We are a start-up that builds flight and driving simulators for training centres. Our first cockpits are ready, and we need a six-axis electric motion platform (a Stewart platform) under them, so that trainees feel braking, banking and turbulence. The first machines go to customers this year. We expect small changes after that, so we can't tie up money in heavy tooling.

The platform stands indoors inside a fence, at 10 to 40 °C, in ordinary dust. It runs about 150 hours a month, looked after by the centre's own technician. It bolts to four M20 floor anchors on a 900 mm square. The cockpit frame sits on ten M12 bolts, in two rows 540 mm apart with five bolts a row at 285 mm pitch. The control cabinet stands apart and is not part of this job. If the power fails, the platform must stay where it is with a person aboard, and it must know its pose at switch-on without moving.

| Need | Target or limit |
|---|---|
| Payload | 300 kg, centre of mass up to 150 mm off the middle and 500 mm above the mounting face |
| Sideways jolt | 0.3 g with full payload |
| Vertical travel | 150 mm |
| Surge and sway from mid height | ±80 mm |
| Roll, pitch and yaw, one at a time | ±12° |
| Speed, load centred | 150 mm/s vertical, 25°/s turning |
| Supply | 220 V single phase, motors rated 2.4 kW in all |
| Mounting face when parked | at most 900 mm above the floor |
| Floor plan when parked | at most 1,400 × 1,100 mm |
| Mass without cabinet | at most 400 kg |
| Routine service | no more than once in 150 hours |
| Volume | 40 a year |
| Works cost, without cabinet | aim €14,000 |

The designer's answer:

**What a leg must carry**

1. **Load cases.** With the load centred, each leg carries (300 + 43) × 9.81 / (6 × 0.97) = 580 N, counting a 43 kg top plate. The off-centre load is worse: I estimate 2.5 kN standing in any single move and 4.7 kN during the 0.3 g jolt. I set 4.8 kN as the most that the controller may let any leg bear. These estimates need a load test.

**Six legs between a fixed floor and a fixed cockpit**

2. **Plates.** The bolt patterns set the plates, with 50 mm of edge all round: base 1,000 × 1,000 mm, top 640 × 1,240 mm, both 20 mm thick. The base is laser-cut S235, cheap and 156 kg. A steel top would weigh 125 kg instead of 43 kg and take the machine over 400 kg, so the top is 6061-T6. With half the payload on one end's two bolts, 1,470 N × 0.40 m over (640 − 4 × 8) × 20² / 6 gives 15 MPa.

3. **Joint circles.** Feet stand in three pairs on a 710 mm circle, upper joints in three pairs on a 440 mm circle. A 900 mm foot circle would make the machine stiffer sideways, but its belt housings would reach about 1,150 mm across, over the floor limit. I accept steep legs, 15° from vertical.

4. **Stroke.** A leg works from 645 to 795 mm between joint centres. The mounting face then moves from 780 to 935 mm.

**Folding the drive to stay under 900 mm**

5. **Motor beside the cylinder.** In line, reducer and motor add 97 + 179 mm and save only 68 mm of belt housing and cover. The parked height becomes about 990 mm. So a belt joins two parallel shafts 104 mm apart.

6. **Motor and gearing.** Six 400 W motors use the whole 2.4 kW. Each gives 1.27 N m through a 5:1 planetary reducer, a 28/24 belt stage and a 10 mm screw lead: 1.27 × 5.83 × 0.8 × 2π / 0.010 = 3.7 kN rated. Without the reducer this would be 0.75 kN, too little for the standing load. A 5 mm lead would reach only 86 mm/s; a 20 mm lead would halve the brake's hold to 3.7 kN, under the jolt.

| Item | Needed | Available |
|---|---|---|
| Motor, 4.8 kN jolt | 1.64 N m | 4.4 N m for 3 s |
| Brake, 4.8 kN | 4.8 kN | 2 × 5.83 × 2π / 0.010 = 7.3 kN |
| Reducer at motor peak | 22 N m | 40 N m |
| Belt at motor peak | 22.2 / 0.0306 = 730 N | 1,200 N |
| Ball screw at motor peak | 13 kN | 29 kN |

7. **Belt tension.** The reducer sits on a plate with slots. The drive pulley has no flanges and is 59.7 mm across, so it drops through a 62 mm window and the endless belt slides onto it.

**A cylinder that can't turn, between joints that must**

8. **Guidance.** An aluminium carrier joins ball nut and rod. It runs on a slit acetal ring in the 75 mm barrel bore, and the 45 mm rod runs in a dry bush in the front cap. At full stroke 98 mm still lies between ring and bush.

9. **Torque.** If the rod could turn, 35° of twist would change the leg by 10 × 35 / 360 = 1 mm. Two bronze keys in barrel slots stop it. At motor peak each takes 26 / (2 × 0.0385) = 340 N on about 46 mm² of flank, 7 MPa.

10. **Swivel.** A keyed rod between two universal joints would bind. The flange under each upper yoke therefore turns on a stem between two thrust bearings.

11. **Universal joints.** In mixed moves, leg lean plus platform tilt asks an estimated 36° of the upper joints, beyond ordinary ball-ended rods. The joints may lean 40° above and 30° below. Hardened trunnions run in needle bearings. At 4.8 kN a trunnion bends under 2,400 N × 8.5 mm, 69 MPa in its bored section.

12. **Grease.** One nipple on each cross feeds four bearings, so greasing the joints takes twelve nipples. O-rings under the trunnion heads keep dust out.

**Holding on, and knowing where it is**

13. **Two measurements.** The motor encoder is absolute and needs no battery. A magnetic sensor in a barrel slot reads the carrier over 192 mm, more than the 170 mm between bumpers. A 1.5 mm disagreement stops all legs. One jumped belt tooth shifts a leg by only 10 / 28 = 0.36 mm, so it takes about five to trip this.

14. **Ends of stroke.** Switches trip 2 mm past the stroke; rubber bumpers lie 10 mm past it.

15. **Leads.** Three leads a leg run down the side of the housing, round a loop of 75 mm radius beside the lower joint and into connectors on the base. A tug on the cabinet's cables then goes into the base.

**Making 40 a year without heavy tooling**

- Forks: 960 a year, investment cast steel. Milled from solid, a 3.8 kg block would leave about 1 kg. Seats and ears are machined, with both ears bored in line.
- Barrels: 240 × 0.327 m = 78 m a year of one 6063 extrusion, about 600 kg. The section brings sensor slots, keyways and screw ports; the bore is honed.
- Belt housing, cover, reducer plate, bearing block and front cap: milled 6061, anodised. Bores that must align are cut in one set-up.
- Crosses: milled C45. Trunnions: turned 16MnCr5, hardened and ground.
- Rod, rod end, swivel flange and spacer: turned C45; the rod is ground and chromed.
- Carrier: turned and milled 6061. Retainer: turned free-cutting steel.
- Guide ring and tip bush: turned acetal. Keys: milled bronze. Bumpers: cut from rubber sheet.
- Connector brackets: laser-cut and folded S235.
- Bought: motors, reducers, ball screws, belts, pulleys, bearings, seals, sensors and connectors.

**Order of assembly and service**

1. Bolt carrier to nut; add ring, keys, magnet, tip bush and rod.
2. Clamp the bearings in the block, pass the screw through and set the locknut.
3. Add barrel, cover and ties, then front cap and swivel.
4. Fit the drive pulley to the reducer and lower reducer and motor onto the cover. Add the screw pulley together with the belt, tension it and close the housing.
5. Bolt yokes to both ends and pin the lower cross into its yoke.
6. Bolt the feet and connector brackets to the base. Fit six forks and crosses to the top, set it on a stand over the base and hang the legs from it.
7. Run each leg out into its foot and pin it. Connect the leads, take the datum and test the brakes.
8. Grease the crosses every 200 hours. For a belt change, prop the top, undo that leg's housing, shorten the leg to lift it clear, and take the datum again afterwards.

**Check against the brief**

- Payload and 0.3 g jolt: to be tested. By estimate, the jolt needs 1.64 of the motor's 4.4 N m.
- Vertical travel: met, 155 mm by stroke, of which the controller allows 150 mm.
- Surge and sway: met, ±100 mm; the legs stay between 702 and 750 mm.
- Roll, pitch, yaw: met, ±15°. No upper joint shifts more than 2 × 220 × sin 7.5° = 57 mm, inside the 75 mm half stroke.
- Speed: met. The legs reach 171 mm/s; vertical travel needs at most 146 and turning at most 96. At 171 mm/s the motor's 400 W still gives 400 × 0.8 / 0.171 = 1.9 kN a leg, against 580 N with the top level.
- Supply: met, 6 × 400 W at 220 V.
- Parked height: met, 780 mm. Floor plan: met, 1,240 × 1,000 mm.
- Mass: met by estimate, 320 to 340 kg; to be weighed.
- Floor and cockpit bolts: met, four 22 mm holes on a 900 mm square and ten 13 mm holes in two rows 540 mm apart, at 285 mm pitch.
- Heat and dust: 10 to 40 °C isn't shown; the motors' temperature in a 40 °C room has to be tested. Wipers, O-rings and closed belt housings face the dust.
- Holding at power loss: missed. The motor brakes give 7.3 kN a leg, still to be tested, but they hold only through the belt.
- Pose at switch-on: met, by two absolute sensors a leg.
- Service: to be tested; 200 hours planned for the crosses. The ball nuts' greasing interval has still to be worked out.
- Tooling: the barrels need an extrusion die and the forks a wax mould; both must be priced before release.
- Cost: not costed; the €14,000 aim needs quotes for bought parts and machining. Laser-cut plates, one extrusion, cast forks, stock drives and six like legs serve it.

Weak spots that I accept:

- The platform is softer sideways than vertically.
- The rods have wipers but no bellows.

Two more points must be settled before release:

- Opposed leg strokes can reach a pose that no drive could hold, and the joints have no stops. The motion controller and a separate safety controller must both guard the pose. They belong to the cabinet, outside this job, so the buyer must be asked who supplies and proves these guards.
- The axial rating of the screw bearings at 13 kN must be confirmed with their supplier, and the ring that clamps them must be tested at that load.

One weak spot I don't accept: the brake sits before the belt, so a broken belt frees that leg and tips the cockpit with a person aboard. Nobody may ride on the platform until each ball screw has a tested brake of its own, which the model that follows still lacks. To hold 1.5 times the 4.8 kN limit, it needs 1.5 × 4,800 × 0.010 / 2π = 11.5 N m. Its place has to be worked out, since only 2.5 mm is free between the screw pulley's washer and the housing floor, and with it the leg's new length, the brake's lead and supply, and how far a freed leg drops before the brake bites.

design.py (build123d, millimetres) builds the pieces and their assembly, and ends with product, the parts list, where each made piece names the folder of its shop programs. Its other words: bodies: what moves as one, the first standing still; joins: how the copies of a body hold; joints: a tree, each at 0 in the pose drawn; stops: copies that meet at the end of a range; loops: pins that close a linkage; couples: gears, screws, belts and cables; cables: drawn only; order: each copy with the way it comes from, and how far; show: about six seconds of the product at work; stands: false if it is held, hung or bolted down; mounted: what a wall, door or bench holds; beside: lies by the product; carries: the load of its use; yearly: how many are made in a year; spec: the ratings, loads, sizes and flows of such a product; drives: what moves each axis; tools: tool points with their payload; tolerances: datums, sizes and fits that matter, by piece. Part 1 of 3:

FILE: design.py
"""Six-axis Stewart motion platform: six folded servo cylinders on universal joints, 300 kg payload, 150 mm stroke."""
import math

from build123d import *


# ---------------------------------------------------------------- layout
BASE_SIDE, BASE_T = 1000, 20
TOP_W, TOP_L, TOP_T = 640, 1240, 20
PLATE_R, PLATE_EDGE = 4, 1  # corners and broken edges of both plates
FOOT_PAIRS, FOOT_CIRCLE, FOOT_SPREAD = (210, 330, 90), 710, 16  # where the pairs stand, and degrees to either side
HEAD_CIRCLE, HEAD_SPREAD = 440, 20  # the upper joints
LEG = 695  # from cross to cross, as drawn
STROKE, EXTENDED = 150, 50  # the working stroke, and how much of it is out as drawn
OVERTRAVEL, SWITCH_PAST = 10, 2  # from each end of the stroke to its bumper, and to its limit switch
LOW_SWING, HIGH_SWING = 30, 40  # how far each pivot of a joint may lean from straight
LEAD_IN = 0.5  # chamfer of bores and spigots
PILOT_PLAY = 0.04  # off each locating spigot
RUN_PLAY = 0.03  # off each journal
SLIDE_PLAY = 0.08  # off the guide ring, and off the rod as ground: its chrome takes half of that
SHELL_PRESS = 0.04  # by which wrapped bushes stand over their seats until they are pressed in
RUBBER_PRESS = 0.3  # the same for rubber plugs, the shaft seal and the wiper

# ISO 273 medium holes, and ISO 4762 heads (across, high) with their counterbores (across, deep)
CLEAR = {4: 4.5, 5: 5.5, 6: 6.6, 8: 9}
HEAD = {4: (7, 4), 5: (8.5, 5), 6: (10, 6), 8: (13, 8)}
COUNTERBORE = {6: (11, 6.5), 8: (14, 8.5)}
HEX_KEY = {4: 3, 5: 4, 6: 5, 8: 6}
BUTTON = {5: (9.5, 2.75, 3), 6: (10.5, 3.3, 4)}  # ISO 7380 heads: across, high, key
COUNTERSINK = {5: 11.2, 6: 13.44}  # ISO 10642

# ---------------------------------------------------------------- plates
ANCHOR_D, ANCHOR_GRID = 22, 900  # for M20 floor anchors
SIDE_HOLE_D, SIDE_HOLE_Y = 18, 150  # two more floor holes in line with the anchors
EARTH_M, EARTH_AT = 8, (470, 380)  # tapped for the site's earth lead
EARTH_PAD_D, EARTH_PAD_H, EARTH_WASHER, EARTH_SCREW_L = 22, 0.5, (15, 8.4, 0.8), 16  # its bare spot face, toothed washer and screw
PAYLOAD_D, PAYLOAD_ROWS, PAYLOAD_PITCH, PAYLOAD_COUNT = 13, 540, 285, 5  # for M12
SPARE_AT, SPARE_GAP, SPARE_TURN = (-24, -338), 24, -28  # two bolts that lie on the base

# ---------------------------------------------------------------- universal joint
FORK_H, FORK_T = 60, 12  # from the cross to the seat; the seat's thickness
FORK_L, FORK_W, FORK_R = 72, 80, 6  # along the trunnions, across them, corners
EAR_W, EAR_GAP, EAR_ROOT, EAR_BLEND = 40, 46.1, 4, 1.2
EAR_BEVEL = 4.5  # on the inner edges, so that the ears pass each other with both pivots at 40 degrees
FORK_M, FORK_BOLTS, FORK_BOLT_L = 8, (50, 56), 25
SPIGOT_D, SPIGOT_H, RECESS_H = 30, 3, 3.5
NEEDLE_BORE, NEEDLE_D, NEEDLE_W = 15, 21, 12  # HK1512
NEEDLE_SEAT, NEEDLE_INSIDE = 20.98, 15.025  # the ear's bore, 21 N6, and the circle within the needles once the cup is pressed into it
TRUNNION_D, TRUNNION_SEAT = 14.995, 14.975  # ground to 15 h5 for the needles, and pressed into a 15 R7 seat of the cross
NOSE_D, NOSE_SEAT = TRUNNION_D - 1, TRUNNION_SEAT - 1  # a second, smaller band of that fit: both bite in the last 3.5, when the screw is 3.5 into its thread
NOSE_L, NOSE_SEAT_H = 5, 4
TRUNNION_LIMITS, CROSS_LIMITS, EAR_LIMITS = (-0.003, 0.005), (-0.009, 0.009), (-0.004, 0.009)  # h5, R7 and N6, counted from the sizes above
CROSS_W, CROSS_H, CROSS_CORNER, CROSS_SEAT = 45, 40, 5, 10.5
SHIM_D, SHIM_BORE, SHIM_T, SHIM_SUNK, SHIM_SEAT = 30, 16, 1.5, 1, 30.2  # WC14 thrust washer, bonded into its recess
TRUNNION_L, TRUNNION_HEAD, TRUNNION_HEAD_T = 28, 30, 2.8
SEAL_BORE, SEAL_CORD, SEAL_STEP = 22, 1.5, 0.9  # O-ring under the head
SEAL_SEAT, SEAL_SUNK, SEAL_LAND = SEAL_BORE + 2 * SEAL_CORD, 0.9, 27  # the ear's counterbore, whose wall holds it against the grease, and the head's step that squeezes it
RELIEF_W, RELIEF_D, NOSE_RELIEF_D = 1, 14.4, 13.4  # run-outs for the grinding wheel
TRUNNION_M, TRUNNION_SCREW_L = 6, 35
PULLER_M, PULLER_L, TRUNNION_BORE = 8, 9, 8.5  # an M8 screw in the nose, through a cup on the ear, draws a worn trunnion out
# One nipple greases a joint's four bearings: along the ways in the cross, up each trunnion beside its screw, out at the needles' outer ends, and away through the purge grooves under the thrust washers.
WAY_D, WAY_Z, WAY_MOUTH, OUTLET_D, OUTLET_Z = 2.5, 5.2, 10.5, 1.5, 22.2
PURGE_W, PURGE_H = 3, 0.8  # across the floor of each washer's recess, and kept free of its glue: open whichever washer bears
CROSS_NIPPLE_M, CROSS_NIPPLE_THREAD, FEED_D, FEED_Z = 6, 8, 5, 4.5
CROSS_NIPPLE_L, CROSS_NIPPLE_HEX, CROSS_NIPPLE_AXIS = 5.5, (9, 12.5), 8  # DIN 71412 C: it points outward over an ear, where the gun's coupler has room
TRUNNION_AT = CROSS_W / 2 - CROSS_SEAT

# ---------------------------------------------------------------- belt housing (z along the leg from the lower cross, x toward the motor)
MOTOR_X = 104
HOUSING_BACK, HOUSING_FRONT, HOUSING_W, HOUSING_H, HOUSING_R = -56, 159, 112, 56, 2
CAVITY_BACK, CAVITY_FRONT, CAVITY_W, CAVITY_R, FLOOR_T = -51, 155, 84, 9, 16
HOUSING_M, HOUSING_SCREW_L, HOUSING_SCREW_XS, HOUSING_SCREW_Y = 6, 60, (-46, 52, 149), 49
DOWEL_D, DOWEL_L, DOWEL_IN, DOWEL_HOLE_H = 6, 16, 9, 12
DOWEL_SLOT_W, DOWEL_FLOAT = 6.1, 0.5  # the first dowel locates the cover; the second only clocks it, in a slot that points at the first
INSPECTION_M, INSPECTION_AT = 20, (58, 30)  # under one strand of the belt, to see it and to measure its tension
INSPECTION_HEAD, INSPECTION_HEAD_T, INSPECTION_PLUG_L = 24, 4, 9
COVER_T, COVER_EDGE = 12, 1
COVER_BORE, WINDOW_D, TENSION = 36, 62, 5  # the screw's opening, the pulley's window and its travel
PLATE_L, PLATE_W, PLATE_T, PLATE_CORNER = 82, 100, 10, 4  # under the reducer
PLATE_BORE = 50
PLATE_M, PLATE_SCREWS, PLATE_SCREW_L, WASHER_T = 5, (60, 89), 20, 1
HOUSING_Z = FORK_H
COVER_Z = HOUSING_Z + HOUSING_H
BLOCK_Z = COVER_Z + COVER_T

# ---------------------------------------------------------------- cylinder
BARREL_SIDE, BARREL_R, BARREL_L = 88, 7, 327
BARREL_BORE = 75  # honed: it centres both spigots and guides the carrier
TIE_M, TIE_GRID = 8, 68
TIE_L, TIE_CORE, TIE_THREAD = 70, 6.8, 24  # the extrusion's screw ports
TIE_SUNK = 6  # the ties' heads lie in the cover, clear of the belt
RIB_AT, RIB_GROOVE_W, RIB_GROOVE_H = 31, 2.4, 1.5  # grooves that set off the corner ribs
SLOT_AT, SLOT_MOUTH, SLOT_LIP, SLOT_W, SLOT_H = 20, 5.3, 1.4, 6.6, 6  # T-slots for 5 mm cylinder switches
KEYWAY_W, KEYWAY_TO = 10.3, 40.3
PORT_M, PORT_Z = 6, 163  # grease port and breather
PORT_PLUG_L, PORT_WASHER, BREATHER_L, BREATHER_HEAD = 6, (12, 6.4, 1.6), 5, (8, 3)  # both seat on a shoulder with 2 N m and end inside the wall
BLOCK_H, CAP_H, CAP_EDGE = 47, 21, 0.5
BLOCK_FOOT_D, BLOCK_SPIGOT_H, BLOCK_BORE = 60, 5, 33
BEARING_BORE, BEARING_D, BEARING_W, BEARING_SHOULDER = 17, 40, 12, 12  # two 7203
RETAINER_D, RETAINER_T, RETAINER_SEAT = 60, 6, 60.2
RETAINER_GAP = 0.4  # the outer rings stand so far proud, to be clamped even when both are 0.12 under width
RETAINER_M, RETAINER_PCD, RETAINER_SCREW_L, RETAINER_DRILL = 4, 50, 14, 13
SHAFT_SEAL_D, SHAFT_SEAL_W, SHAFT_SEAL_SEAT = 40, 7, 8  # DIN 3760 A 25 x 40 x 7 under the bearings keeps their grease off the belt
SPACER_D, SPACER_L, SPACER_BORE, SPACER_EDGE = 25, 16, 17.1, 1.3  # the seal's hardened track
LOCKNUT_D, LOCKNUT_T = 28, 7.4  # GUK 17 x 1
BUMPER_D, BUMPER_BORE, BUMPER_T = 73, 48, 6  # 90 Shore A
CAP_SPIGOT_H, CAP_BORE, CAP_SCREW_L = 18, 46, 30
BUSH_D, BUSH_L = 50, 30  # PTFE-lined, so it needs no grease
WIPER_D, WIPER_T, WIPER_LIP = 55, 7, 3
BARREL_Z = BLOCK_Z + BLOCK_H
CAP_Z = BARREL_Z + BARREL_L
BEARING_Z = BLOCK_Z + BEARING_SHOULDER
SCREW_Z = BEARING_Z + 2 * BEARING_W

# ball screw 25 x 10 with a DIN 69051 nut
SCREW_D, SCREW_LEAD, SCREW_THREAD_L = 25, 10, 300  # the nut stops a lead short of the thread's end, even with the bumper squeezed flat
JOURNAL_L, JOURNAL_THREAD_L, DRIVE_D, DRIVE_L = 50, 11, 14, 31
TIP_D, TIP_L, CLIP_GROOVE, CLIP_GROOVE_W = 15, 19, 14.3, 1.1
NUT_D, NUT_L, NUT_FLANGE_D, NUT_FLANGE_T, NUT_FLATS, NUT_PCD = 40, 85, 62, 12, 48, 51
NUT_M, NUT_SCREW_L, NUT_ANGLES = 6, 25, (0, 45, 135, 180, 225, 315)
NIPPLE_M, NIPPLE_L, NIPPLE_HEAD, OIL_WAY = 6, 6, (7, 3), 3  # DIN 3405 funnel nipple in the nut's lubrication hole, which is in a flat of its flange

# what slides inside the barrel
CARRIER_L, CARRIER_D, CARRIER_HEAD_L, SKIRT_D, SKIRT_L, NECK_D = 122, 69, 72, 73, 20, 65
NUT_ROOM_D, NUT_ROOM_H, NUT_THREAD, NUT_DRILL = 63, 19, 15, 19
NOZZLE_D, NIPPLE_Z = 8, NUT_ROOM_H - NUT_FLANGE_T / 2  # at 129 mm of stroke a pointed nozzle reaches the nipple through the barrel's port and this hole
VENT_D, VENT_Z = 4, 94.5  # lets the inside of the rod breathe
CARRIER_RELIEF_W, RELIEF_OVER = 5, 0.6  # relief of the rod's thread
GUIDE_L, GUIDE_SLIT = 20, 3  # slit, so that it can grow when warm
KEY_L, KEY_W, KEY_H, KEY_FLOOR, KEY_PLAY = 30, 10, 10, 30, 0.04
KEY_Z = SKIRT_L + GUIDE_L + 0.2 + KEY_L / 2
MAGNET_D, MAGNET_T = 73, 5
TIP_BUSH_D, TIP_BUSH_L = 34.5, 15
SWITCH_L, SWITCH_W, SWITCH_CAM_L = 25, 5, 5
SWITCH_REACH = 6  # a switch is open while the magnet is so near its middle: from its trip point until the bumper is squeezed
SENSOR_L, SENSOR_RANGE = 205, 192  # the stroke sensor in a slot of the inner face reads the same magnet from bumper to bumper
RETRACTED_Z = BARREL_Z + BLOCK_SPIGOT_H + BUMPER_T
CARRIER_Z = RETRACTED_Z + OVERTRAVEL + EXTENDED

ROD_D, ROD_L = 45, 268
ROD_BORE, ROD_M, ROD_THREAD_L, ROD_IN, ROD_PITCH = 35, 42, 18, 27, 1.5
ROD_LOCK_M, ROD_LOCK_L, ROD_LOCK_Z = 4, 6, CARRIER_L - (ROD_IN - ROD_THREAD_L) / 2  # set screw that locks the rod in the carrier
UNDERCUT_W, UNDERCUT_H = 3, 1.2  # thread reliefs
ROD_Z = CARRIER_Z + CARRIER_L - ROD_IN

# ---------------------------------------------------------------- swivel
COLLAR_D, COLLAR_T, COLLAR_FLATS = 52, 12, 46
END_PILOT_D, END_PILOT_L, END_M, END_L, END_THREAD_TO = 39, 10, 38, 27, 29
LOCK_M, LOCK_L, LOCK_DOWN = 3, 3, 5  # set screw that locks the rod end
FLANGE_D, FLANGE_T, FLANGE_EDGE = 92, 13, 1
STEM_D, STEM_L, STEM_THREAD_L = 17, 54, 11
THRUST_D, THRUST_T, THRUST_SEAT, THRUST_UPPER_SUNK, THRUST_LOWER_SUNK = 30, 9, 31, 8, 5  # two 51103
STEM_BUSH_D, STEM_BUSH_L = 19, 20
END_Z = ROD_Z + ROD_L
FLANGE_Z = LEG - FORK_H - FLANGE_T

# ---------------------------------------------------------------- drive
REDUCER_RATIO = 5
REDUCER_D, REDUCER_FOOT_T, RING_D, RING_T, INPUT_D, INPUT_T = 80, 16, 82, 30, 78, 23
ADAPTER_SIDE, ADAPTER_R, ADAPTER_CONE_H, ADAPTER_CONE_D, ADAPTER_T = 82, 4, 18, 112, 10
ADAPTER_M, ADAPTER_SCREWS, SEAM_W, SEAM_H = 4, 69, 0.8, 0.5  # the screws in the adapter's corners, and its seam on the input housing
REDUCER_PILOT, REDUCER_PCD, REDUCER_M, REDUCER_SCREW_L = 60, 70, 6, 20  # 80 frame; its pilot, not the screws, takes the belt's pull
OUTPUT_D, OUTPUT_L, OUTPUT_COLLAR_D, OUTPUT_COLLAR_L = 20, 50, 25, 5  # DIN 748 long shaft end and its shoulder
SUN_D, SUN_HUB_D, GEAR_PLAY = 16, 32, 0.4  # the sun's pitch circle and its shaft
PLANET_D = SUN_D * (REDUCER_RATIO - 2) / 2
CLAMP_D, CLAMP_T, CLAMP_Z, CLAMP_X, CLAMP_SEAT, CLAMP_M, CLAMP_SCREW_L = 42, 14, 84, 12, 5, 5, 16  # on the motor's shaft
ACCESS_D, ACCESS_PLUG_L = 10, 4  # the key's way to the clamp screw
REDUCER_L = REDUCER_FOOT_T + RING_T + INPUT_T + ADAPTER_CONE_H + ADAPTER_T
MOTOR_SIDE, MOTOR_L, MOTOR_FLANGE_T, MOTOR_CAP_L, MOTOR_CAP_D, MOTOR_SEAMS = 60, 179, 8, 30, 59, (20, 100)
MOTOR_PILOT, MOTOR_PCD, MOTOR_M, MOTOR_SCREW_L, MOTOR_SHAFT_D, MOTOR_SHAFT_L = 50, 70, 5, 16, 14, 30  # 60 frame
POWER_PLUG, POWER_PLUG_Z = (13, 32, 30), 77  # out, wide, high
ENCODER_PLUG, ENCODER_PLUG_Z = (10, 22, 28), 156
PLUG_SCREW_D, PLUG_SCREW_IN = 4, 5  # two screw heads on each plug, so far from its edges
MOTOR_NM, MOTOR_RPM, MOTOR_TOP_RPM, BRAKE_NM, EFFICIENCY = 1.27, 3000, 6000, 2, 0.8
MOTOR_PEAK = 3.5  # times the rated torque: the motor's own peak, for 3 s
REDUCER_Z = BLOCK_Z + PLATE_T
MOTOR_Z = REDUCER_Z + REDUCER_L

# HTD 8M belt and steel pulleys
BELT_PITCH, BELT_W, BELT_TEETH, BELT_BACK, BELT_LAND = 8, 30, 52, 1.55, 0.686
BELT_TOOTH = [(0.96, 3.17), (1.77, 2.61), (2.37, 1.56), (2.9, 0)]
DRIVE_TEETH, SCREW_TEETH, PULLEY_GROOVE, PULLEY_FACE = 24, 28, (3.5, 5.3, 5, 2.4), 32  # groove: deep, mouth, floor, radius
PULLEY_FLANGE_D, PULLEY_FLANGE_T, HUB_D = 75, 1.5, 36
KEYS, SHAFT_KEY_L = {DRIVE_D: (5, 3, 2.3), OUTPUT_D: (6, 3.5, 2.8)}, 25  # DIN 6885 by shaft: square, depth in the shaft, in the hub
# A washer and a screw in the shaft's end clamp each pulley against its shoulder.
CENTRE_M, CENTRE_THREAD, END_SCREW_L = {DRIVE_D: 5, OUTPUT_D: 6}, 15, 16  # DIN 332 D centre holes, by shaft
END_WASHER_D, END_WASHER_T, END_WASHER_SEAT, END_GAP = 28, 4, 30, 0.5  # the hub stands so far past the shaft
PULLEY_L = 2 * PULLEY_FLANGE_T + PULLEY_FACE
PULLEY_Z = SCREW_Z - JOURNAL_L - PULLEY_L
BELT_Z = PULLEY_Z + PULLEY_L / 2
HUB_L = REDUCER_Z - OUTPUT_COLLAR_L - PULLEY_Z - PULLEY_L
END_WASHER_Z = SCREW_Z - JOURNAL_L - DRIVE_L - END_GAP - END_WASHER_T
SCREW_KEY_Z, OUTPUT_KEY_Z = SCREW_Z - JOURNAL_L - DRIVE_L / 2, BELT_Z + 5

# ---------------------------------------------------------------- leads
POWER_LEAD, ENCODER_LEAD, SENSOR_LEAD, SWITCH_LEAD = 6.5, 5.5, 6, 2.5
JUNCTION_L, JUNCTION_W, JUNCTION_T, JUNCTION_FLOOR, JUNCTION_UP = 52, 24, 12, 2, 14  # on the bearing block: it gathers the three thin leads into the sensor lead
CLIP_BORE, CLIP_R, CLIP_W, CLIP_T, CLIP_HOLE_AT, CLIP_END = 12, 8.3, 12, 1.6, 13.5, 19.5  # DIN 3016 P-clip: the three leads make a bundle of 13, so its lining squeezes each
CLIP_M, CLIP_SCREW_L, CLIP_THREAD, CLIP_DRILL = 5, 10, 10, 12  # also for junction boxes and brackets
HOUSING_CLIP_XS, FOOT_CLIP_X = (114, 78), 30  # on the side that faces the other leg of the pair
LEAD_Y, LEAD_Z = HOUSING_W / 2 + CLIP_R, HOUSING_Z + HOUSING_H / 2
LOOP_AT, LOOP_R = (24, 20), 75  # the loop between the clips, 265 long: over the working moves it keeps a radius of 8 diameters
# One low bracket under the belt housings of each pair holds its six connectors.
BRACKET_X, BRACKET_W, BRACKET_H, BRACKET_FOOT, BRACKET_T, BRACKET_BEND, BRACKET_R = 96, 136, 26, 24, 2, 2, 4
BRACKET_SCREW_X, BRACKET_SCREW_YS = -16, (-44, 0, 44)
CONNECTOR_M, CONNECTOR_HOLE, CONNECTOR_Z, CONNECTOR_PITCH = 12, 12.2, 15, 22  # IEC 61076-2 M12
CONNECTOR_FLANGE, CONNECTOR_BACK, CONNECTOR_FRONT, PANEL_NUT = (16, 3), 16, 14, (14, 2)
# each lead: its diameter, its place in a clip (aside, outward of the loop), its connector's place aside
LEADS = [(POWER_LEAD, -2.2, -2.3, -CONNECTOR_PITCH), (ENCODER_LEAD, 3.6, -1, CONNECTOR_PITCH), (SENSOR_LEAD, 0, 3.5, 0)]

UP, DOWN = (Align.CENTER, Align.CENTER, Align.MIN), (Align.CENTER, Align.CENTER, Align.MAX)
X, Y, Z = Vector(1, 0, 0), Vector(0, 1, 0), Vector(0, 0, 1)


def polar(radius, angle, z=0):
    return Vector(radius * math.cos(math.radians(angle)), radius * math.sin(math.radians(angle)), z)


def grid(dx, dy, x=0, y=0):
    return [(x + i * dx / 2, y + j * dy / 2) for i, j in ((1, 1), (-1, 1), (-1, -1), (1, -1))]


def circle_of(pcd, angles=(45, 135, 225, 315)):
    return [(polar(pcd / 2, a).X, polar(pcd / 2, a).Y) for a in angles]


def at_height(points, z):
    return [(x, y, z) for x, y in points]


FORK_HOLES, TIE_HOLES = grid(*FORK_BOLTS), grid(TIE_GRID, TIE_GRID)
YOKE_HOLES = [(y, x) for x, y in FORK_HOLES]  # of a fork that is turned a quarter
HOUSING_HOLES = [(x, s * HOUSING_SCREW_Y) for s in (1, -1) for x in HOUSING_SCREW_XS]
DOWEL_HOLES = [(MOTOR_X, s * HOUSING_SCREW_Y) for s in (1, -1)]
PLATE_HOLES = grid(*PLATE_SCREWS, x=MOTOR_X)
ANCHOR_HOLES, SIDE_HOLES = grid(ANCHOR_GRID, ANCHOR_GRID), [(s * ANCHOR_GRID / 2, SIDE_HOLE_Y) for s in (1, -1)]
PAYLOAD_HOLES = [(s * PAYLOAD_ROWS / 2, s * (k - PAYLOAD_COUNT // 2) * PAYLOAD_PITCH) for s in (1, -1) for k in range(PAYLOAD_COUNT)]
SWITCH_ZS = [RETRACTED_Z + OVERTRAVEL + CARRIER_HEAD_L + MAGNET_T / 2 + s for s in (-SWITCH_PAST - SWITCH_REACH, STROKE + SWITCH_PAST + SWITCH_REACH)]
SENSOR_Z = sum(SWITCH_ZS) / 2
JUNCTION_HOLES = [(0, s * BARREL_SIDE / 2, JUNCTION_UP) for s in (1, -1)]  # both sides, for left and right legs

FOOT_Z = BASE_T + FORK_H
REACH = (polar(FOOT_CIRCLE / 2, FOOT_SPREAD) - polar(HEAD_CIRCLE / 2, 60 - HEAD_SPREAD)).length
HEAD_Z = FOOT_Z + math.sqrt(LEG**2 - REACH**2)
TOP_Z = HEAD_Z + FORK_H


class Leg:
    """The frames of one leg, from the floor up. A fork's trunnions lie along its x, and its seat is at -z."""

    def __init__(self, pair, side):
        self.low = polar(FOOT_CIRCLE / 2, pair + side * FOOT_SPREAD, FOOT_Z)
        self.high = polar(HEAD_CIRCLE / 2, pair + side * (60 - HEAD_SPREAD), HEAD_Z)
        along, outward, sideways = (self.high - self.low).normalized(), polar(1, pair), polar(1, pair + side * 60 + 90)
        low_pin, high_pin = along.cross(outward).normalized(), sideways.cross(along).normalized()
        self.foot = Plane(self.low, x_dir=outward, z_dir=Z)
        self.low_cross = Plane(self.low, x_dir=outward, z_dir=outward.cross(low_pin))
        self.low_yoke = Plane(self.low, x_dir=low_pin, z_dir=-along)
        self.barrel = Plane(self.low, x_dir=low_pin.cross(along), z_dir=along)
        self.high_yoke = Plane(self.high, x_dir=high_pin, z_dir=along)
        self.high_cross = Plane(self.high, x_dir=high_pin, z_dir=high_pin.cross(sideways))
        self.head = Plane(self.high, x_dir=sideways, z_dir=-Z)
        self.forks = [self.foot, self.low_yoke, self.high_yoke, self.head]
        self.twin = -side  # the other leg of the pair stands toward this sign of y


LEGS = [Leg(pair, side) for pair in FOOT_PAIRS for side in (-1, 1)]


def bolts_of(fork):
    return [(p.X, p.Y) for p in (fork.from_local_coords((x, y, 0)) for x, y in FORK_HOLES)]


FOOT_SEATS, HEAD_SEATS = [(g.low.X, g.low.Y) for g in LEGS], [(g.high.X, g.high.Y) for g in LEGS]
FOOT_BOLTS, HEAD_BOLTS = [p for g in LEGS for p in bolts_of(g.foot)], [p for g in LEGS for p in bolts_of(g.head)]
FOOT_CLIP_HOLES = [(p.X, p.Y) for g in LEGS for p in [g.foot.from_local_coords((FOOT_CLIP_X, g.twin * (LEAD_Y + CLIP_HOLE_AT), 0))]]
PAIR_OUT, PAIR_HALF, _ = polar(FOOT_CIRCLE / 2, FOOT_SPREAD)
BRACKETS = [Plane(polar(PAIR_OUT + BRACKET_X, pair, BASE_T), x_dir=polar(1, pair), z_dir=Z) for pair in FOOT_PAIRS]
BRACKET_HOLES, CONNECTOR_YS = [(BRACKET_SCREW_X, y) for y in BRACKET_SCREW_YS], [s * (PAIR_HALF - LEAD_Y - lead[-1]) for s in (1, -1) for lead in LEADS]
BASE_BRACKET_HOLES = [(p.X, p.Y) for bracket in BRACKETS for p in (bracket.from_local_coords((x, y, 0)) for x, y in BRACKET_HOLES)]
HOUSING_CLIP_HOLES = [(x, s * HOUSING_W / 2, LEAD_Z - HOUSING_Z - CLIP_HOLE_AT) for s in (1, -1) for x in HOUSING_CLIP_XS]  # both sides, for left and right legs


def rims(part, *which):
    """The circular edges of these (diameter, height) pairs, for chamfers."""
    return [e for e in part.edges().filter_by(GeomType.CIRCLE) if any(abs(2 * e.radius - d) < 0.005 and abs(e.arc_center.Z - z) < 0.005 for d, z in which)]


def bore(d, z0, z1, places=((0, 0),)):
    """A flat-bottomed bore between two heights, in the part being built."""
    with Locations(*at_height(places, z0)):
        Cylinder(d / 2, z1 - z0, align=UP, mode=Mode.SUBTRACT)


def boss(d, z0, z1):
    """A round step between two heights, on the part being built."""
    with Locations((0, 0, z0)):
        Cylinder(d / 2, z1 - z0, align=UP)


def groove(floor_d, outer_d, z0, z1):
    """The ring that a groove round the axis takes away."""
    return Pos(0, 0, z0) * (Solid.make_cylinder(outer_d / 2 + 1, z1 - z0) - Solid.make_cylinder(floor_d / 2, z1 - z0))


# ================================================================ made pieces
def make_base_plate():
    with BuildPart() as plate:
        with BuildSketch():
            RectangleRounded(BASE_SIDE, BASE_SIDE, PLATE_R)
        extrude(amount=BASE_T)
        chamfer(plate.edges().group_by(Axis.Z)[-1], PLATE_EDGE)
        bore(ANCHOR_D, 0, BASE_T, ANCHOR_HOLES)
        bore(SIDE_HOLE_D, 0, BASE_T, SIDE_HOLES)
        bore(EARTH_M, 0, BASE_T, [EARTH_AT])
        bore(FORK_M, 0, BASE_T, FOOT_BOLTS)
        bore(SPIGOT_D, BASE_T - RECESS_H, BASE_T, FOOT_SEATS)
        chamfer(rims(plate, (SPIGOT_D, BASE_T)), LEAD_IN)
        bore(EARTH_PAD_D, BASE_T - EARTH_PAD_H, BASE_T, [EARTH_AT])
        bore(CLIP_M, BASE_T - CLIP_DRILL, BASE_T, FOOT_CLIP_HOLES + BASE_BRACKET_HOLES)
    return plate.part


def make_top_plate():
    with BuildPart() as plate:
        with BuildSketch():
            RectangleRounded(TOP_W, TOP_L, PLATE_R)
        extrude(amount=TOP_T)
        chamfer(plate.edges().filter_by(Plane.XY), PLATE_EDGE)
        bore(PAYLOAD_D, 0, TOP_T, PAYLOAD_HOLES)
        bore(FORK_M, 0, TOP_T, HEAD_BOLTS)
        bore(SPIGOT_D, 0, RECESS_H, HEAD_SEATS)
        chamfer(rims(plate, (SPIGOT_D, 0)), LEAD_IN)
    return plate.part


def fork_casting(stock=0):
    """Seat, ears and spigot, with so much stock on the faces that are machined."""
    seat = FORK_T - FORK_H
    with BuildPart() as casting:
        with BuildSketch(Plane.XY.offset(seat)):
            RectangleRounded(FORK_L, FORK_W, FORK_R)
            Rectangle(FORK_L + 2 * stock, FORK_W - 2 * FORK_R)
        extrude(amount=-FORK_T - stock)
        for side in (1, -1):
            back = Plane((side * (EAR_GAP / 2 + EAR_BEVEL), 0, 0), x_dir=Y * side, z_dir=X * side)
            with BuildSketch(back) as ear:  # its full width, blended into the seat
                Circle(EAR_W / 2)
                Rectangle(EAR_W, FORK_H, align=(Align.CENTER, Align.MAX))
                with Locations((0, seat)):
                    Rectangle(EAR_W + 4 * EAR_BLEND, FORK_T, align=(Align.CENTER, Align.MAX))
                fillet([v for v in ear.vertices() if abs(abs(v.X) - EAR_W / 2) + abs(v.Y - seat) < 0.005], EAR_BLEND)
            extrude(amount=(FORK_L - EAR_GAP) / 2 - EAR_BEVEL + stock)
            with BuildSketch(back):  # its bevelled inner side
                Circle(EAR_W / 2)
                Rectangle(EAR_W, FORK_H, align=(Align.CENTER, Align.MAX))
            extrude(amount=-EAR_BEVEL - stock, taper=45)
        with BuildSketch(Plane.XZ):  # the floor of the gap, with its roots
            with Locations((0, seat)):
                Rectangle(EAR_GAP, EAR_ROOT + stock, align=(Align.CENTER, Align.MIN))
            RectangleRounded(EAR_GAP - 2 * stock, -2 * (seat + stock), EAR_ROOT, mode=Mode.SUBTRACT)
        extrude(amount=EAR_W / 2 - EAR_BEVEL, both=True)
        boss(SPIGOT_D - PILOT_PLAY + 2 * stock, -FORK_H - SPIGOT_H - stock, -FORK_H)
        if stock:
            fillet(rims(casting, (SPIGOT_D - PILOT_PLAY + 2 * stock, -FORK_H - stock)), 2 * stock)
    return casting.part


def make_fork():
    casting = fork_casting()
    with BuildPart() as fork:
        add(casting)
        Cylinder(NEEDLE_SEAT / 2, FORK_L, rotation=(0, 90, 0), mode=Mode.SUBTRACT)
        with Locations(*[Plane(X * side * FORK_L / 2, z_dir=X * side) for side in (1, -1)]):
            Cylinder(SEAL_SEAT / 2, SEAL_SUNK, align=DOWN, mode=Mode.SUBTRACT)
        chamfer([e for e in rims(fork, (NEEDLE_SEAT, 0)) if abs(e.arc_center.X) > EAR_GAP / 2 + 1], LEAD_IN)
        bore(CLEAR[FORK_M], -FORK_H, FORK_T - FORK_H, FORK_HOLES)
        chamfer(rims(fork, (SPIGOT_D - PILOT_PLAY, -FORK_H - SPIGOT_H)), LEAD_IN)
    return fork.part


def make_cross():
    sides = [Plane(polar(CROSS_W / 2, a), x_dir=Z, z_dir=polar(1, a)) for a in (0, 90, 180, 270)]
    with BuildPart() as cross:
        Box(CROSS_W, CROSS_W, CROSS_H)
        chamfer(cross.edges().filter_by(Axis.Z), CROSS_CORNER)
        with Locations(*sides):
            Cylinder(SHIM_SEAT / 2, SHIM_SUNK, align=DOWN, mode=Mode.SUBTRACT)
            Cylinder(TRUNNION_SEAT / 2, CROSS_SEAT - NOSE_SEAT_H, align=DOWN, mode=Mode.SUBTRACT)
            Cylinder(NOSE_SEAT / 2, CROSS_SEAT, align=DOWN, mode=Mode.SUBTRACT)
        chamfer([e for e in rims(cross, (TRUNNION_SEAT, 0)) if e.arc_center.length > TRUNNION_AT + NOSE_SEAT_H + 1], LEAD_IN)
        with Locations(*sides):
            Box(PURGE_W, CROSS_W, SHIM_SUNK + PURGE_H, align=DOWN, mode=Mode.SUBTRACT)
        for turn in ((0, 90, 0), (90, 0, 0)):
            Cylinder(TRUNNION_M / 2, CROSS_W, rotation=turn, mode=Mode.SUBTRACT)
            with Locations((0, 0, WAY_Z)):
                Cylinder(WAY_D / 2, CROSS_W, rotation=turn, mode=Mode.SUBTRACT)
        bore(FEED_D, FEED_Z, CROSS_H / 2)
        bore(CROSS_NIPPLE_M, CROSS_H / 2 - CROSS_NIPPLE_THREAD, CROSS_H / 2)
    return cross.part


def make_trunnion():
    head = TRUNNION_L - TRUNNION_HEAD_T
    step = head - SEAL_STEP
    with BuildPart() as pin:
        boss(NOSE_D, 0, NOSE_L - RELIEF_W)
        boss(NOSE_RELIEF_D, NOSE_L - RELIEF_W, NOSE_L)
        boss(TRUNNION_D, NOSE_L, step - RELIEF_W)
        boss(RELIEF_D, step - RELIEF_W, step)
        boss(SEAL_LAND, step, head)
        boss(TRUNNION_HEAD, head, TRUNNION_L)
        bore(PULLER_M, 0, PULLER_L)
        bore(TRUNNION_BORE, PULLER_L, TRUNNION_L)
        chamfer(rims(pin, (NOSE_D, 0), (TRUNNION_D, NOSE_L), (TRUNNION_HEAD, TRUNNION_L)), LEAD_IN)
        chamfer(rims(pin, (PULLER_M, 0)), (WAY_MOUTH - PULLER_M) / 2)
        chamfer(rims(pin, (TRUNNION_BORE, TRUNNION_L)), (COUNTERSINK[TRUNNION_M] - TRUNNION_BORE) / 2)
        with Locations((0, 0, OUTLET_Z)):
            Cylinder(OUTLET_D / 2, TRUNNION_D, rotation=(-90, 0, 0), align=UP, mode=Mode.SUBTRACT)
    return pin.part


def make_belt_housing():
    with BuildPart() as housing:
        with BuildSketch():
            with Locations(((HOUSING_BACK + HOUSING_FRONT) / 2, 0)):
                RectangleRounded(HOUSING_FRONT - HOUSING_BACK, HOUSING_W, HOUSING_R)
        extrude(amount=HOUSING_H)
        chamfer(housing.edges().group_by(Axis.Z)[0], LEAD_IN)
        with BuildSketch(Plane.XY.offset(FLOOR_T)):
            with Locations(((CAVITY_BACK + CAVITY_FRONT) / 2, 0)):
                RectangleRounded(CAVITY_FRONT - CAVITY_BACK, CAVITY_W, CAVITY_R)
        extrude(amount=HOUSING_H, mode=Mode.SUBTRACT)
        bore(CLEAR[HOUSING_M], 0, HOUSING_H, HOUSING_HOLES)
        bore(COUNTERBORE[HOUSING_M][0], 0, COUNTERBORE[HOUSING_M][1], HOUSING_HOLES)
        bore(DOWEL_D, HOUSING_H - DOWEL_HOLE_H, HOUSING_H, DOWEL_HOLES)
        bore(FORK_M, 0, FLOOR_T, YOKE_HOLES)
        bore(INSPECTION_M, 0, FLOOR_T, [INSPECTION_AT])
        with Locations(*[Plane(hole, z_dir=(0, hole[1], 0)) for hole in HOUSING_CLIP_HOLES]):
            Cylinder(CLIP_M / 2, CLIP_DRILL, align=DOWN, mode=Mode.SUBTRACT)
        bore(SPIGOT_D, 0, RECESS_H)
        chamfer(rims(housing, (SPIGOT_D, 0), (DOWEL_D, HOUSING_H)), LEAD_IN)
    return housing.part


def make_housing_cover():
    with BuildPart() as cover:
        with BuildSketch():
            with Locations(((HOUSING_BACK + HOUSING_FRONT) / 2, 0)):
                RectangleRounded(HOUSING_FRONT - HOUSING_BACK, HOUSING_W, HOUSING_R)
        extrude(amount=COVER_T)
        chamfer(cover.edges().group_by(Axis.Z)[-1], COVER_EDGE)
        chamfer(cover.edges().group_by(Axis.Z)[0], COVER_EDGE)
        bore(COVER_BORE, 0, COVER_T)
        bore(BLOCK_FOOT_D, COVER_T - RECESS_H, COVER_T)
        with BuildSketch():
            with Locations((MOTOR_X, 0)):
                SlotCenterToCenter(TENSION, WINDOW_D)
            with Locations(DOWEL_HOLES[1]):
                SlotCenterToCenter(DOWEL_FLOAT, DOWEL_SLOT_W, rotation=90)
        extrude(amount=COVER_T, mode=Mode.SUBTRACT)
        chamfer([e for e in cover.edges().group_by(Axis.Z)[0] if (e.center() - Vector(DOWEL_HOLES[1])).length < DOWEL_D], LEAD_IN)
        for d, places in ((CLEAR[TIE_M], TIE_HOLES), (HOUSING_M, HOUSING_HOLES), (DOWEL_D, DOWEL_HOLES[:1]), (PLATE_M, PLATE_HOLES)):
            bore(d, 0, COVER_T, places)
        bore(COUNTERBORE[TIE_M][0], 0, TIE_SUNK, TIE_HOLES)
        chamfer(rims(cover, (BLOCK_FOOT_D, COVER_T), (DOWEL_D, 0)), LEAD_IN)
    return cover.part


def make_reducer_plate():
    with BuildPart() as plate:
        with BuildSketch():
            RectangleRounded(PLATE_L, PLATE_W, PLATE_CORNER)
            Circle(PLATE_BORE / 2, mode=Mode.SUBTRACT)
            with Locations(*grid(*PLATE_SCREWS)):  # the belt is tensioned along these
                SlotCenterToCenter(TENSION, CLEAR[PLATE_M], mode=Mode.SUBTRACT)
        extrude(amount=PLATE_T)
        bore(REDUCER_PILOT, PLATE_T - RECESS_H, PLATE_T)
        chamfer(rims(plate, (REDUCER_PILOT, PLATE_T)), LEAD_IN)
        with Locations(*[Location((x, y, 0), (180, 0, 0)) for x, y in circle_of(REDUCER_PCD)]):
            CounterSinkHole(CLEAR[REDUCER_M] / 2, COUNTERSINK[REDUCER_M] / 2, counter_sink_angle=90)
    return plate.part


def make_bearing_block():
    top, seat_top, spigot, foot = BLOCK_H + BLOCK_SPIGOT_H, BEARING_SHOULDER + 2 * BEARING_W - RETAINER_GAP, BARREL_BORE - PILOT_PLAY, BLOCK_FOOT_D - PILOT_PLAY
    with BuildPart() as block:
        with BuildSketch():
            RectangleRounded(BARREL_SIDE, BARREL_SIDE, BARREL_R)
        extrude(amount=BLOCK_H)
        boss(foot, -SPIGOT_H, 0)
        boss(spigot, BLOCK_H, top)
        bore(BLOCK_BORE, -SPIGOT_H, top)
        bore(SHAFT_SEAL_D, -SPIGOT_H, SHAFT_SEAL_SEAT - SPIGOT_H)
        bore(BEARING_D, BEARING_SHOULDER, top)
        bore(RETAINER_SEAT, seat_top, top)
        bore(RETAINER_M, seat_top - RETAINER_DRILL, seat_top, circle_of(RETAINER_PCD))
        bore(CLEAR[TIE_M], 0, BLOCK_H, TIE_HOLES)
        with Locations(*[Plane(hole, z_dir=(0, hole[1], 0)) for hole in JUNCTION_HOLES]):
            Cylinder(CLIP_M / 2, CLIP_DRILL, align=DOWN, mode=Mode.SUBTRACT)
        chamfer(rims(block, (foot, -SPIGOT_H), (SHAFT_SEAL_D, -SPIGOT_H), (spigot, top), (RETAINER_SEAT, top), (BEARING_D, seat_top)), LEAD_IN)
    return block.part


def make_bearing_retainer():
    with BuildPart() as ring:
        boss(RETAINER_D, 0, RETAINER_T)
        bore(BLOCK_BORE, 0, RETAINER_T)
        chamfer(rims(ring, (RETAINER_D, 0), (RETAINER_D, RETAINER_T)), LEAD_IN)
        bore(CLEAR[RETAINER_M], 0, RETAINER_T, circle_of(RETAINER_PCD))
    return ring.part


def make_spacer():
    with BuildPart() as spacer:
        boss(SPACER_D, 0, SPACER_L)
        chamfer(spacer.edges().filter_by(GeomType.CIRCLE), SPACER_EDGE)
        bore(SPACER_BORE, 0, SPACER_L)
        chamfer(rims(spacer, (SPACER_BORE, 0), (SPACER_BORE, SPACER_L)), LEAD_IN)
    return spacer.part


def barrel_section(bore_d=BARREL_BORE):
    """The extrusion: corner ribs all round, sensor slots in three faces, two keyways in the bore."""
    half = BARREL_SIDE / 2
    with BuildSketch() as section:
        RectangleRounded(BARREL_SIDE, BARREL_SIDE, BARREL_R)
        Circle(bore_d / 2, mode=Mode.SUBTRACT)
        Rectangle(2 * KEYWAY_TO, KEYWAY_W, mode=Mode.SUBTRACT)
        with Locations(*TIE_HOLES):
            Circle(TIE_CORE / 2, mode=Mode.SUBTRACT)
        for face in (0, 90, 180, 270):
            with Locations(Rot(0, 0, face)):
                with Locations((half, RIB_AT), (half, -RIB_AT)):
                    RectangleRounded(2 * RIB_GROOVE_H, RIB_GROOVE_W, 0.6, mode=Mode.SUBTRACT)
                if face:
                    with Locations((half, SLOT_AT), (half, -SLOT_AT)):
                        Rectangle(2 * SLOT_H, SLOT_MOUTH, mode=Mode.SUBTRACT)
                    with Locations(*[(half - (SLOT_H + SLOT_LIP) / 2, s * SLOT_AT) for s in (1, -1)]):
                        RectangleRounded(SLOT_H - SLOT_LIP, SLOT_W, 0.6, mode=Mode.SUBTRACT)
    return section.sketch


def make_barrel():
    section = barrel_section()
    with BuildPart() as barrel:
        extrude(section, amount=BARREL_L, dir=Z)
        bore(TIE_M, 0, TIE_THREAD, TIE_HOLES)
        bore(TIE_M, BARREL_L - TIE_THREAD, BARREL_L, TIE_HOLES)
        with Locations((0, 0, PORT_Z)):
            Cylinder(PORT_M / 2, BARREL_SIDE, rotation=(90, 0, 0), mode=Mode.SUBTRACT)
    return barrel.part


def make_front_cap():
    spigot = BARREL_BORE - PILOT_PLAY
    with BuildPart() as cap:
        with BuildSketch():
            RectangleRounded(BARREL_SIDE, BARREL_SIDE, BARREL_R)
        extrude(amount=CAP_H)
        chamfer(cap.edges().group_by(Axis.Z)[-1], CAP_EDGE)
        boss(spigot, -CAP_SPIGOT_H, 0)
        bore(CAP_BORE, -CAP_SPIGOT_H, CAP_H)
        bore(BUSH_D, -CAP_SPIGOT_H, BUSH_L - CAP_SPIGOT_H)
        bore(WIPER_D, CAP_H - WIPER_T, CAP_H)
        bore(CLEAR[TIE_M], 0, CAP_H, TIE_HOLES)
        bore(COUNTERBORE[TIE_M][0], CAP_H - COUNTERBORE[TIE_M][1], CAP_H, TIE_HOLES)
        chamfer(rims(cap, (spigot, -CAP_SPIGOT_H), (BUSH_D, -CAP_SPIGOT_H), (WIPER_D, CAP_H)), LEAD_IN)
    return cap.part


def make_bumper():
    with BuildPart() as bumper:
        boss(BUMPER_D, 0, BUMPER_T)
        bore(BUMPER_BORE, 0, BUMPER_T)
    return bumper.part


def make_nut_carrier():
    relief, pilot = VENT_Z - CARRIER_RELIEF_W / 2, CARRIER_L - (ROD_IN - ROD_THREAD_L)
    with BuildPart() as carrier:
        boss(SKIRT_D, 0, SKIRT_L)
        boss(CARRIER_D, SKIRT_L, CARRIER_HEAD_L)
        boss(NECK_D, CARRIER_HEAD_L, CARRIER_L)
        bore(NUT_ROOM_D, 0, NUT_ROOM_H)
        bore(NUT_D, 0, CARRIER_L)
        bore(ROD_M + RELIEF_OVER, relief, relief + CARRIER_RELIEF_W)
        bore(ROD_M, relief, pilot)
        bore(ROD_D, pilot, CARRIER_L)
        chamfer(rims(carrier, (SKIRT_D, 0), (NUT_D, NUT_ROOM_H), (CARRIER_D, CARRIER_HEAD_L), (NECK_D, CARRIER_L), (ROD_D, CARRIER_L)), LEAD_IN)
        bore(NUT_M, NUT_ROOM_H, NUT_ROOM_H + NUT_DRILL, circle_of(NUT_PCD, NUT_ANGLES))
        for side in (1, -1):  # key pockets
            with BuildSketch(Plane((side * KEY_FLOOR, 0, KEY_Z), x_dir=Z, z_dir=X * side)):
                SlotOverall(KEY_L, KEY_W)
            extrude(amount=KEY_H, mode=Mode.SUBTRACT)
        with Locations((0, 0, NIPPLE_Z)):
            Cylinder(NOZZLE_D / 2, SKIRT_D, rotation=(-90, 0, 0), align=UP, mode=Mode.SUBTRACT)
        with Locations((0, 0, VENT_Z)):
            Cylinder(VENT_D / 2, NECK_D, rotation=(-90, 0, 0), align=UP, mode=Mode.SUBTRACT)
        with Locations((0, 0, ROD_LOCK_Z)):
            Cylinder(ROD_LOCK_M / 2, NECK_D, rotation=(-90, 0, 0), align=UP, mode=Mode.SUBTRACT)
    return carrier.part


def make_guide_ring():
    with BuildPart() as ring:
        boss(BARREL_BORE - SLIDE_PLAY, 0, GUIDE_L)
        bore(CARRIER_D, 0, GUIDE_L)
        chamfer(ring.edges().filter_by(GeomType.CIRCLE), LEAD_IN)
        Box(BARREL_BORE, GUIDE_SLIT, GUIDE_L, align=(Align.MIN, Align.CENTER, Align.MIN), mode=Mode.SUBTRACT)
    return ring.part


def make_guide_key():
    with BuildPart() as key:
        with BuildSketch():
            SlotOverall(KEY_L - KEY_PLAY, KEY_W - KEY_PLAY)
        extrude(amount=KEY_H)
        chamfer(key.edges().group_by(Axis.Z)[-1] + key.edges().group_by(Axis.Z)[0], LEAD_IN)
    return key.part


def make_tip_bush():
    with BuildPart() as bush:
        boss(TIP_BUSH_D, 0, TIP_BUSH_L)
        chamfer(bush.edges().filter_by(GeomType.CIRCLE), 2 * LEAD_IN)
        bore(TIP_D, 0, TIP_BUSH_L)
    return bush.part


def make_rod():
    outside, thread_end = ROD_D - SLIDE_PLAY, ROD_L - END_THREAD_TO
    with BuildPart() as rod:
        boss(ROD_M, 0, ROD_THREAD_L - UNDERCUT_W)
        boss(ROD_M - 2 * UNDERCUT_H, ROD_THREAD_L - UNDERCUT_W, ROD_THREAD_L)
        boss(outside, ROD_THREAD_L, ROD_L)
        bore(ROD_BORE, 0, ROD_L)
        bore(END_M + RELIEF_OVER, thread_end - UNDERCUT_W, thread_end)
        bore(END_M, thread_end, ROD_L)
        bore(END_PILOT_D, ROD_L - END_PILOT_L, ROD_L)
        chamfer(rims(rod, (ROD_M, 0)), 2 * LEAD_IN)
        chamfer(rims(rod, (ROD_BORE, 0), (outside, ROD_THREAD_L), (outside, ROD_L), (END_PILOT_D, ROD_L)), LEAD_IN)
        with Locations((0, 0, ROD_L - LOCK_DOWN)):
            Cylinder(LOCK_M / 2, ROD_D, rotation=(-90, 0, 0), align=UP, mode=Mode.SUBTRACT)
    return rod.part

def make_rod_end():
    """z = 0 is the collar's face on the rod."""
    relief = -END_PILOT_L - UNDERCUT_W
    with BuildPart() as end:
        boss(END_M, -END_L, relief)
        boss(END_M - 2 * UNDERCUT_H, relief, -END_PILOT_L)
        boss(END_PILOT_D - PILOT_PLAY, -END_PILOT_L, 0)
        boss(COLLAR_D, 0, COLLAR_T)
        bore(STEM_BUSH_D, -END_L, COLLAR_T)
        bore(THRUST_SEAT, COLLAR_T - THRUST_UPPER_SUNK, COLLAR_T)
        bore(THRUST_SEAT, -END_L, THRUST_LOWER_SUNK - END_L)
        chamfer(rims(end, (END_M, -END_L)), 2 * LEAD_IN)
        chamfer(rims(end, (END_PILOT_D - PILOT_PLAY, -END_PILOT_L), (COLLAR_D, COLLAR_T), (THRUST_SEAT, COLLAR_T), (STEM_BUSH_D, THRUST_LOWER_SUNK - END_L)), LEAD_IN)
        with Locations(*[(s * (COLLAR_FLATS + COLLAR_T) / 2, 0, 0) for s in (1, -1)]):  # spanner flats
            Box(COLLAR_T, COLLAR_D, COLLAR_T, align=UP, mode=Mode.SUBTRACT)
    return end.part


def make_swivel_flange():
    with BuildPart() as flange:
        boss(FLANGE_D, 0, FLANGE_T)
        boss(STEM_D - RUN_PLAY, -STEM_L, 0)
        chamfer(rims(flange, (FLANGE_D, 0), (FLANGE_D, FLANGE_T), (STEM_D - RUN_PLAY, -STEM_L)), FLANGE_EDGE)
        bore(SPIGOT_D, FLANGE_T - RECESS_H, FLANGE_T)
        chamfer(rims(flange, (SPIGOT_D, FLANGE_T)), LEAD_IN)
        bore(FORK_M, 0, FLANGE_T, FORK_HOLES)
    return flange.part


def make_connector_bracket():
    """x = 0 is the back of the upright, on which the connectors' flanges bear; the foot points to -x."""
    with BuildPart() as bracket:
        with BuildSketch(Plane.XZ) as angle:
            Polygon((-BRACKET_FOOT, 0), (BRACKET_T, 0), (BRACKET_T, BRACKET_H), (0, BRACKET_H), (0, BRACKET_T), (-BRACKET_FOOT, BRACKET_T), align=None)
            fillet(angle.vertices().sort_by_distance((0, BRACKET_T))[0], BRACKET_BEND)
            fillet(angle.vertices().sort_by_distance((BRACKET_T, 0))[0], BRACKET_BEND + BRACKET_T)
        extrude(amount=BRACKET_W / 2, both=True)
        fillet(bracket.edges().filter_by(Axis.Z).group_by(Axis.X)[0] + bracket.edges().filter_by(Axis.X).group_by(Axis.Z)[-1], BRACKET_R)
        bore(CLEAR[CLIP_M], 0, BRACKET_T, BRACKET_HOLES)
        with Locations(*[(0, y, CONNECTOR_Z) for y in CONNECTOR_YS]):
            Cylinder(CONNECTOR_HOLE / 2, 3 * BRACKET_T, rotation=(0, 90, 0), mode=Mode.SUBTRACT)
    return bracket.part


# ================================================================ bought parts
def hex_socket(across, top, depth):
    return Pos(0, 0, top - depth) * Solid.extrude(Face(Wire.make_polygon([polar(across / math.sqrt(3), 60 * k) for k in range(6)])), Z * depth)


def make_cap_screw(m, length):
    """ISO 4762."""
    d, h = HEAD[m]
    socket = hex_socket(HEX_KEY[m], h, 0.55 * h)
    with BuildPart() as screw:
        boss(m, -length, 0)
        boss(d, 0, h)
        chamfer(rims(screw, (m, -length), (d, h)), 0.5)
        add(socket, mode=Mode.SUBTRACT)
    return screw.part


def make_countersunk_screw(m, length):
    """ISO 10642."""
    socket = hex_socket(HEX_KEY[m] - 1, 0, 0.43 * m)
    with BuildPart() as screw:
        boss(m, -length, 0)
        Cone(m / 2, COUNTERSINK[m] / 2, (COUNTERSINK[m] - m) / 2, align=DOWN)
        chamfer(rims(screw, (m, -length)), 0.5)
        add(socket, mode=Mode.SUBTRACT)
    return screw.part


def make_button_screw(m, length):
    """ISO 7380."""
    d, h, key = BUTTON[m]
    socket = hex_socket(key, h, 0.6 * h)
    with BuildPart() as screw:
        with BuildSketch(Plane.XZ):
            with BuildLine():
                Polyline((0.4 * m, h), (0, h), (0, 0), (d / 2, 0), (d / 2, 0.5))
                RadiusArc((d / 2, 0.5), (0.4 * m, h), -m)
            make_face()
        revolve(axis=Axis.Z)
        boss(m, -length, 0)
        chamfer(rims(screw, (m, -length)), 0.5)
        add(socket, mode=Mode.SUBTRACT)
    return screw.part


def make_set_screw(m, length):
    """ISO 4026."""
    socket = hex_socket(m / 2, 0, 0.4 * length)
    with BuildPart() as screw:
        boss(m, -length, 0)
        chamfer(rims(screw, (m, -length)), 0.5)
        add(socket, mode=Mode.SUBTRACT)
    return screw.part


def make_ring(d, inside, h, edge=0):
    """Washers, bushes, dowels and the like."""
    with BuildPart() as ring:
        boss(d, 0, h)
        if edge:
            chamfer(ring.edges().filter_by(GeomType.CIRCLE), edge)
        if inside:
            bore(inside, 0, h)
    return ring.part


def make_switch_magnet():
    with BuildPart() as magnet:
        boss(MAGNET_D, 0, MAGNET_T)
        bore(NECK_D + 0.2, 0, MAGNET_T)
        chamfer(magnet.edges().filter_by(GeomType.CIRCLE), LEAD_IN)
    return magnet.part


def make_o_ring():
    with BuildPart() as ring:
        Torus((SEAL_BORE + SEAL_CORD) / 2, SEAL_CORD / 2)
    return ring.part


def make_bearing_inner():
    with BuildPart() as ring:
        boss(25, 0, BEARING_W)
        bore(BEARING_BORE, 0, BEARING_W)
        with Locations((0, 0, BEARING_W / 2)):
            Torus((BEARING_BORE + BEARING_D) / 4, 3.38, mode=Mode.SUBTRACT)
    return ring.part


def make_bearing_outer():
    with BuildPart() as ring:
        boss(BEARING_D, 0, BEARING_W)
        chamfer(ring.edges().filter_by(GeomType.CIRCLE), 0.6)
        bore(31.5, 0, BEARING_W)
        with Locations((0, 0, BEARING_W / 2)), PolarLocations((BEARING_BORE + BEARING_D) / 4, 10, 18):
            Sphere(3.35)
    return ring.part


def make_thrust_housing_washer():
    with BuildPart() as washer:
        boss(THRUST_D, 0, 3)
        bore(STEM_D + 1, 0, 3)
        with Locations((0, 0, THRUST_T / 2)):
            Torus((STEM_D + THRUST_D) / 4, 2.38)  # the caged balls, as one ring
    return washer.part


def make_thrust_shaft_washer():
    with BuildPart() as washer:
        boss(THRUST_D - 0.2, THRUST_T - 3, THRUST_T)
        bore(STEM_D, 0, THRUST_T)
        chamfer(rims(washer, (STEM_D, THRUST_T)), LEAD_IN)
        with Locations((0, 0, THRUST_T / 2)):
            Torus((STEM_D + THRUST_D) / 4, 2.4, mode=Mode.SUBTRACT)
    return washer.part


def make_locknut():
    with BuildPart() as nut:
        boss(LOCKNUT_D, 0, LOCKNUT_T)
        chamfer(rims(nut, (LOCKNUT_D, LOCKNUT_T)), 1.5)
        bore(BEARING_BORE, 0, LOCKNUT_T)
        with PolarLocations(LOCKNUT_D / 2, 4):
            Box(4, 4, LOCKNUT_T, align=UP, mode=Mode.SUBTRACT)
    return nut.part


def keyway(shaft_d, z):
    """DIN 6885, in a shaft, toward +x."""
    width, depth, _ = KEYS[shaft_d]
    with BuildPart() as way:
        with BuildSketch(Plane((shaft_d / 2 - depth, 0, z), x_dir=Z, z_dir=X)):
            SlotOverall(SHAFT_KEY_L, width)
        extrude(amount=width)
    return way.part


def make_shaft_key(shaft_d):
    with BuildPart() as key:
        with BuildSketch():
            SlotOverall(SHAFT_KEY_L, KEYS[shaft_d][0])
        extrude(amount=KEYS[shaft_d][0])
    return key.part


def make_ball_screw():
    """z = 0 is the shoulder on the bearings."""
    way = keyway(DRIVE_D, SCREW_KEY_Z - SCREW_Z)
    clip = groove(CLIP_GROOVE, TIP_D, SCREW_THREAD_L + TIP_BUSH_L, SCREW_THREAD_L + TIP_BUSH_L + CLIP_GROOVE_W)
    with BuildPart() as screw:
        boss(SCREW_D, 0, SCREW_THREAD_L)  # the ball track, at its major diameter
        boss(BEARING_BORE, -JOURNAL_L, 0)
        boss(DRIVE_D, -JOURNAL_L - DRIVE_L, -JOURNAL_L)
        boss(TIP_D - RUN_PLAY, SCREW_THREAD_L, SCREW_THREAD_L + TIP_L)
        chamfer(rims(screw, (SCREW_D, 0), (SCREW_D, SCREW_THREAD_L), (DRIVE_D, -JOURNAL_L - DRIVE_L), (TIP_D - RUN_PLAY, SCREW_THREAD_L + TIP_L)), LEAD_IN)
        add([way, clip], mode=Mode.SUBTRACT)
        bore(CENTRE_M[DRIVE_D], -JOURNAL_L - DRIVE_L, CENTRE_THREAD - JOURNAL_L - DRIVE_L)
    return screw.part


def make_ball_nut():
    """z = 0 is the flange's face on the carrier."""
    with BuildPart() as nut:
        boss(NUT_FLANGE_D, -NUT_FLANGE_T, 0)
        Box(NUT_FLANGE_D, NUT_FLATS, NUT_FLANGE_T, align=DOWN, mode=Mode.INTERSECT)
        with Locations(Plane((0, NUT_FLATS / 2, -NUT_FLANGE_T / 2), z_dir=Y)):  # the grease's way to the balls
            Cylinder(NIPPLE_M / 2, NIPPLE_L + 2, align=DOWN, mode=Mode.SUBTRACT)
            Cylinder(OIL_WAY / 2, NUT_FLATS / 2, align=DOWN, mode=Mode.SUBTRACT)
        bore(CLEAR[NUT_M], -NUT_FLANGE_T, 0, circle_of(NUT_PCD, NUT_ANGLES))
        boss(NUT_D - PILOT_PLAY, 0, NUT_L - NUT_FLANGE_T)
        chamfer(rims(nut, (NUT_D - PILOT_PLAY, NUT_L - NUT_FLANGE_T)), 0.8)
        bore(SCREW_D + 0.1, -NUT_FLANGE_T, NUT_L)
    return nut.part


def make_circlip():
    """DIN 471 15 x 1."""
    inner, across = CLIP_GROOVE / 2, 3.35
    with BuildPart() as ring:
        with BuildSketch():
            with Locations((0, 0.44)):
                Circle(inner + 1.76)
            with Locations((-across, -0.6 * inner), (across, -0.6 * inner)):
                Rectangle(3.4, inner + 3.6, align=(Align.CENTER, Align.MAX))
            Circle(inner + 3.6, mode=Mode.INTERSECT)
            Circle(inner, mode=Mode.SUBTRACT)
            Rectangle(3.3, 2 * inner, align=(Align.CENTER, Align.MAX), mode=Mode.SUBTRACT)
            with Locations((-across, -8.4), (across, -8.4)):
                Circle(0.85, mode=Mode.SUBTRACT)
        extrude(amount=1)
    return ring.part


def make_wiper():
    r, out = (ROD_D - SLIDE_PLAY) / 2, (WIPER_D + RUBBER_PRESS) / 2
    with BuildPart() as wiper:
        with BuildSketch(Plane.XZ):
            Polygon((r + 1.5, 0), (out, 0), (out, WIPER_T), (r + 3, WIPER_T), (r + 1, WIPER_T + WIPER_LIP), (r - 0.3, WIPER_T + WIPER_LIP), (r + 1.5, WIPER_T - 2), align=None)
        revolve(axis=Axis.Z)
    return wiper.part
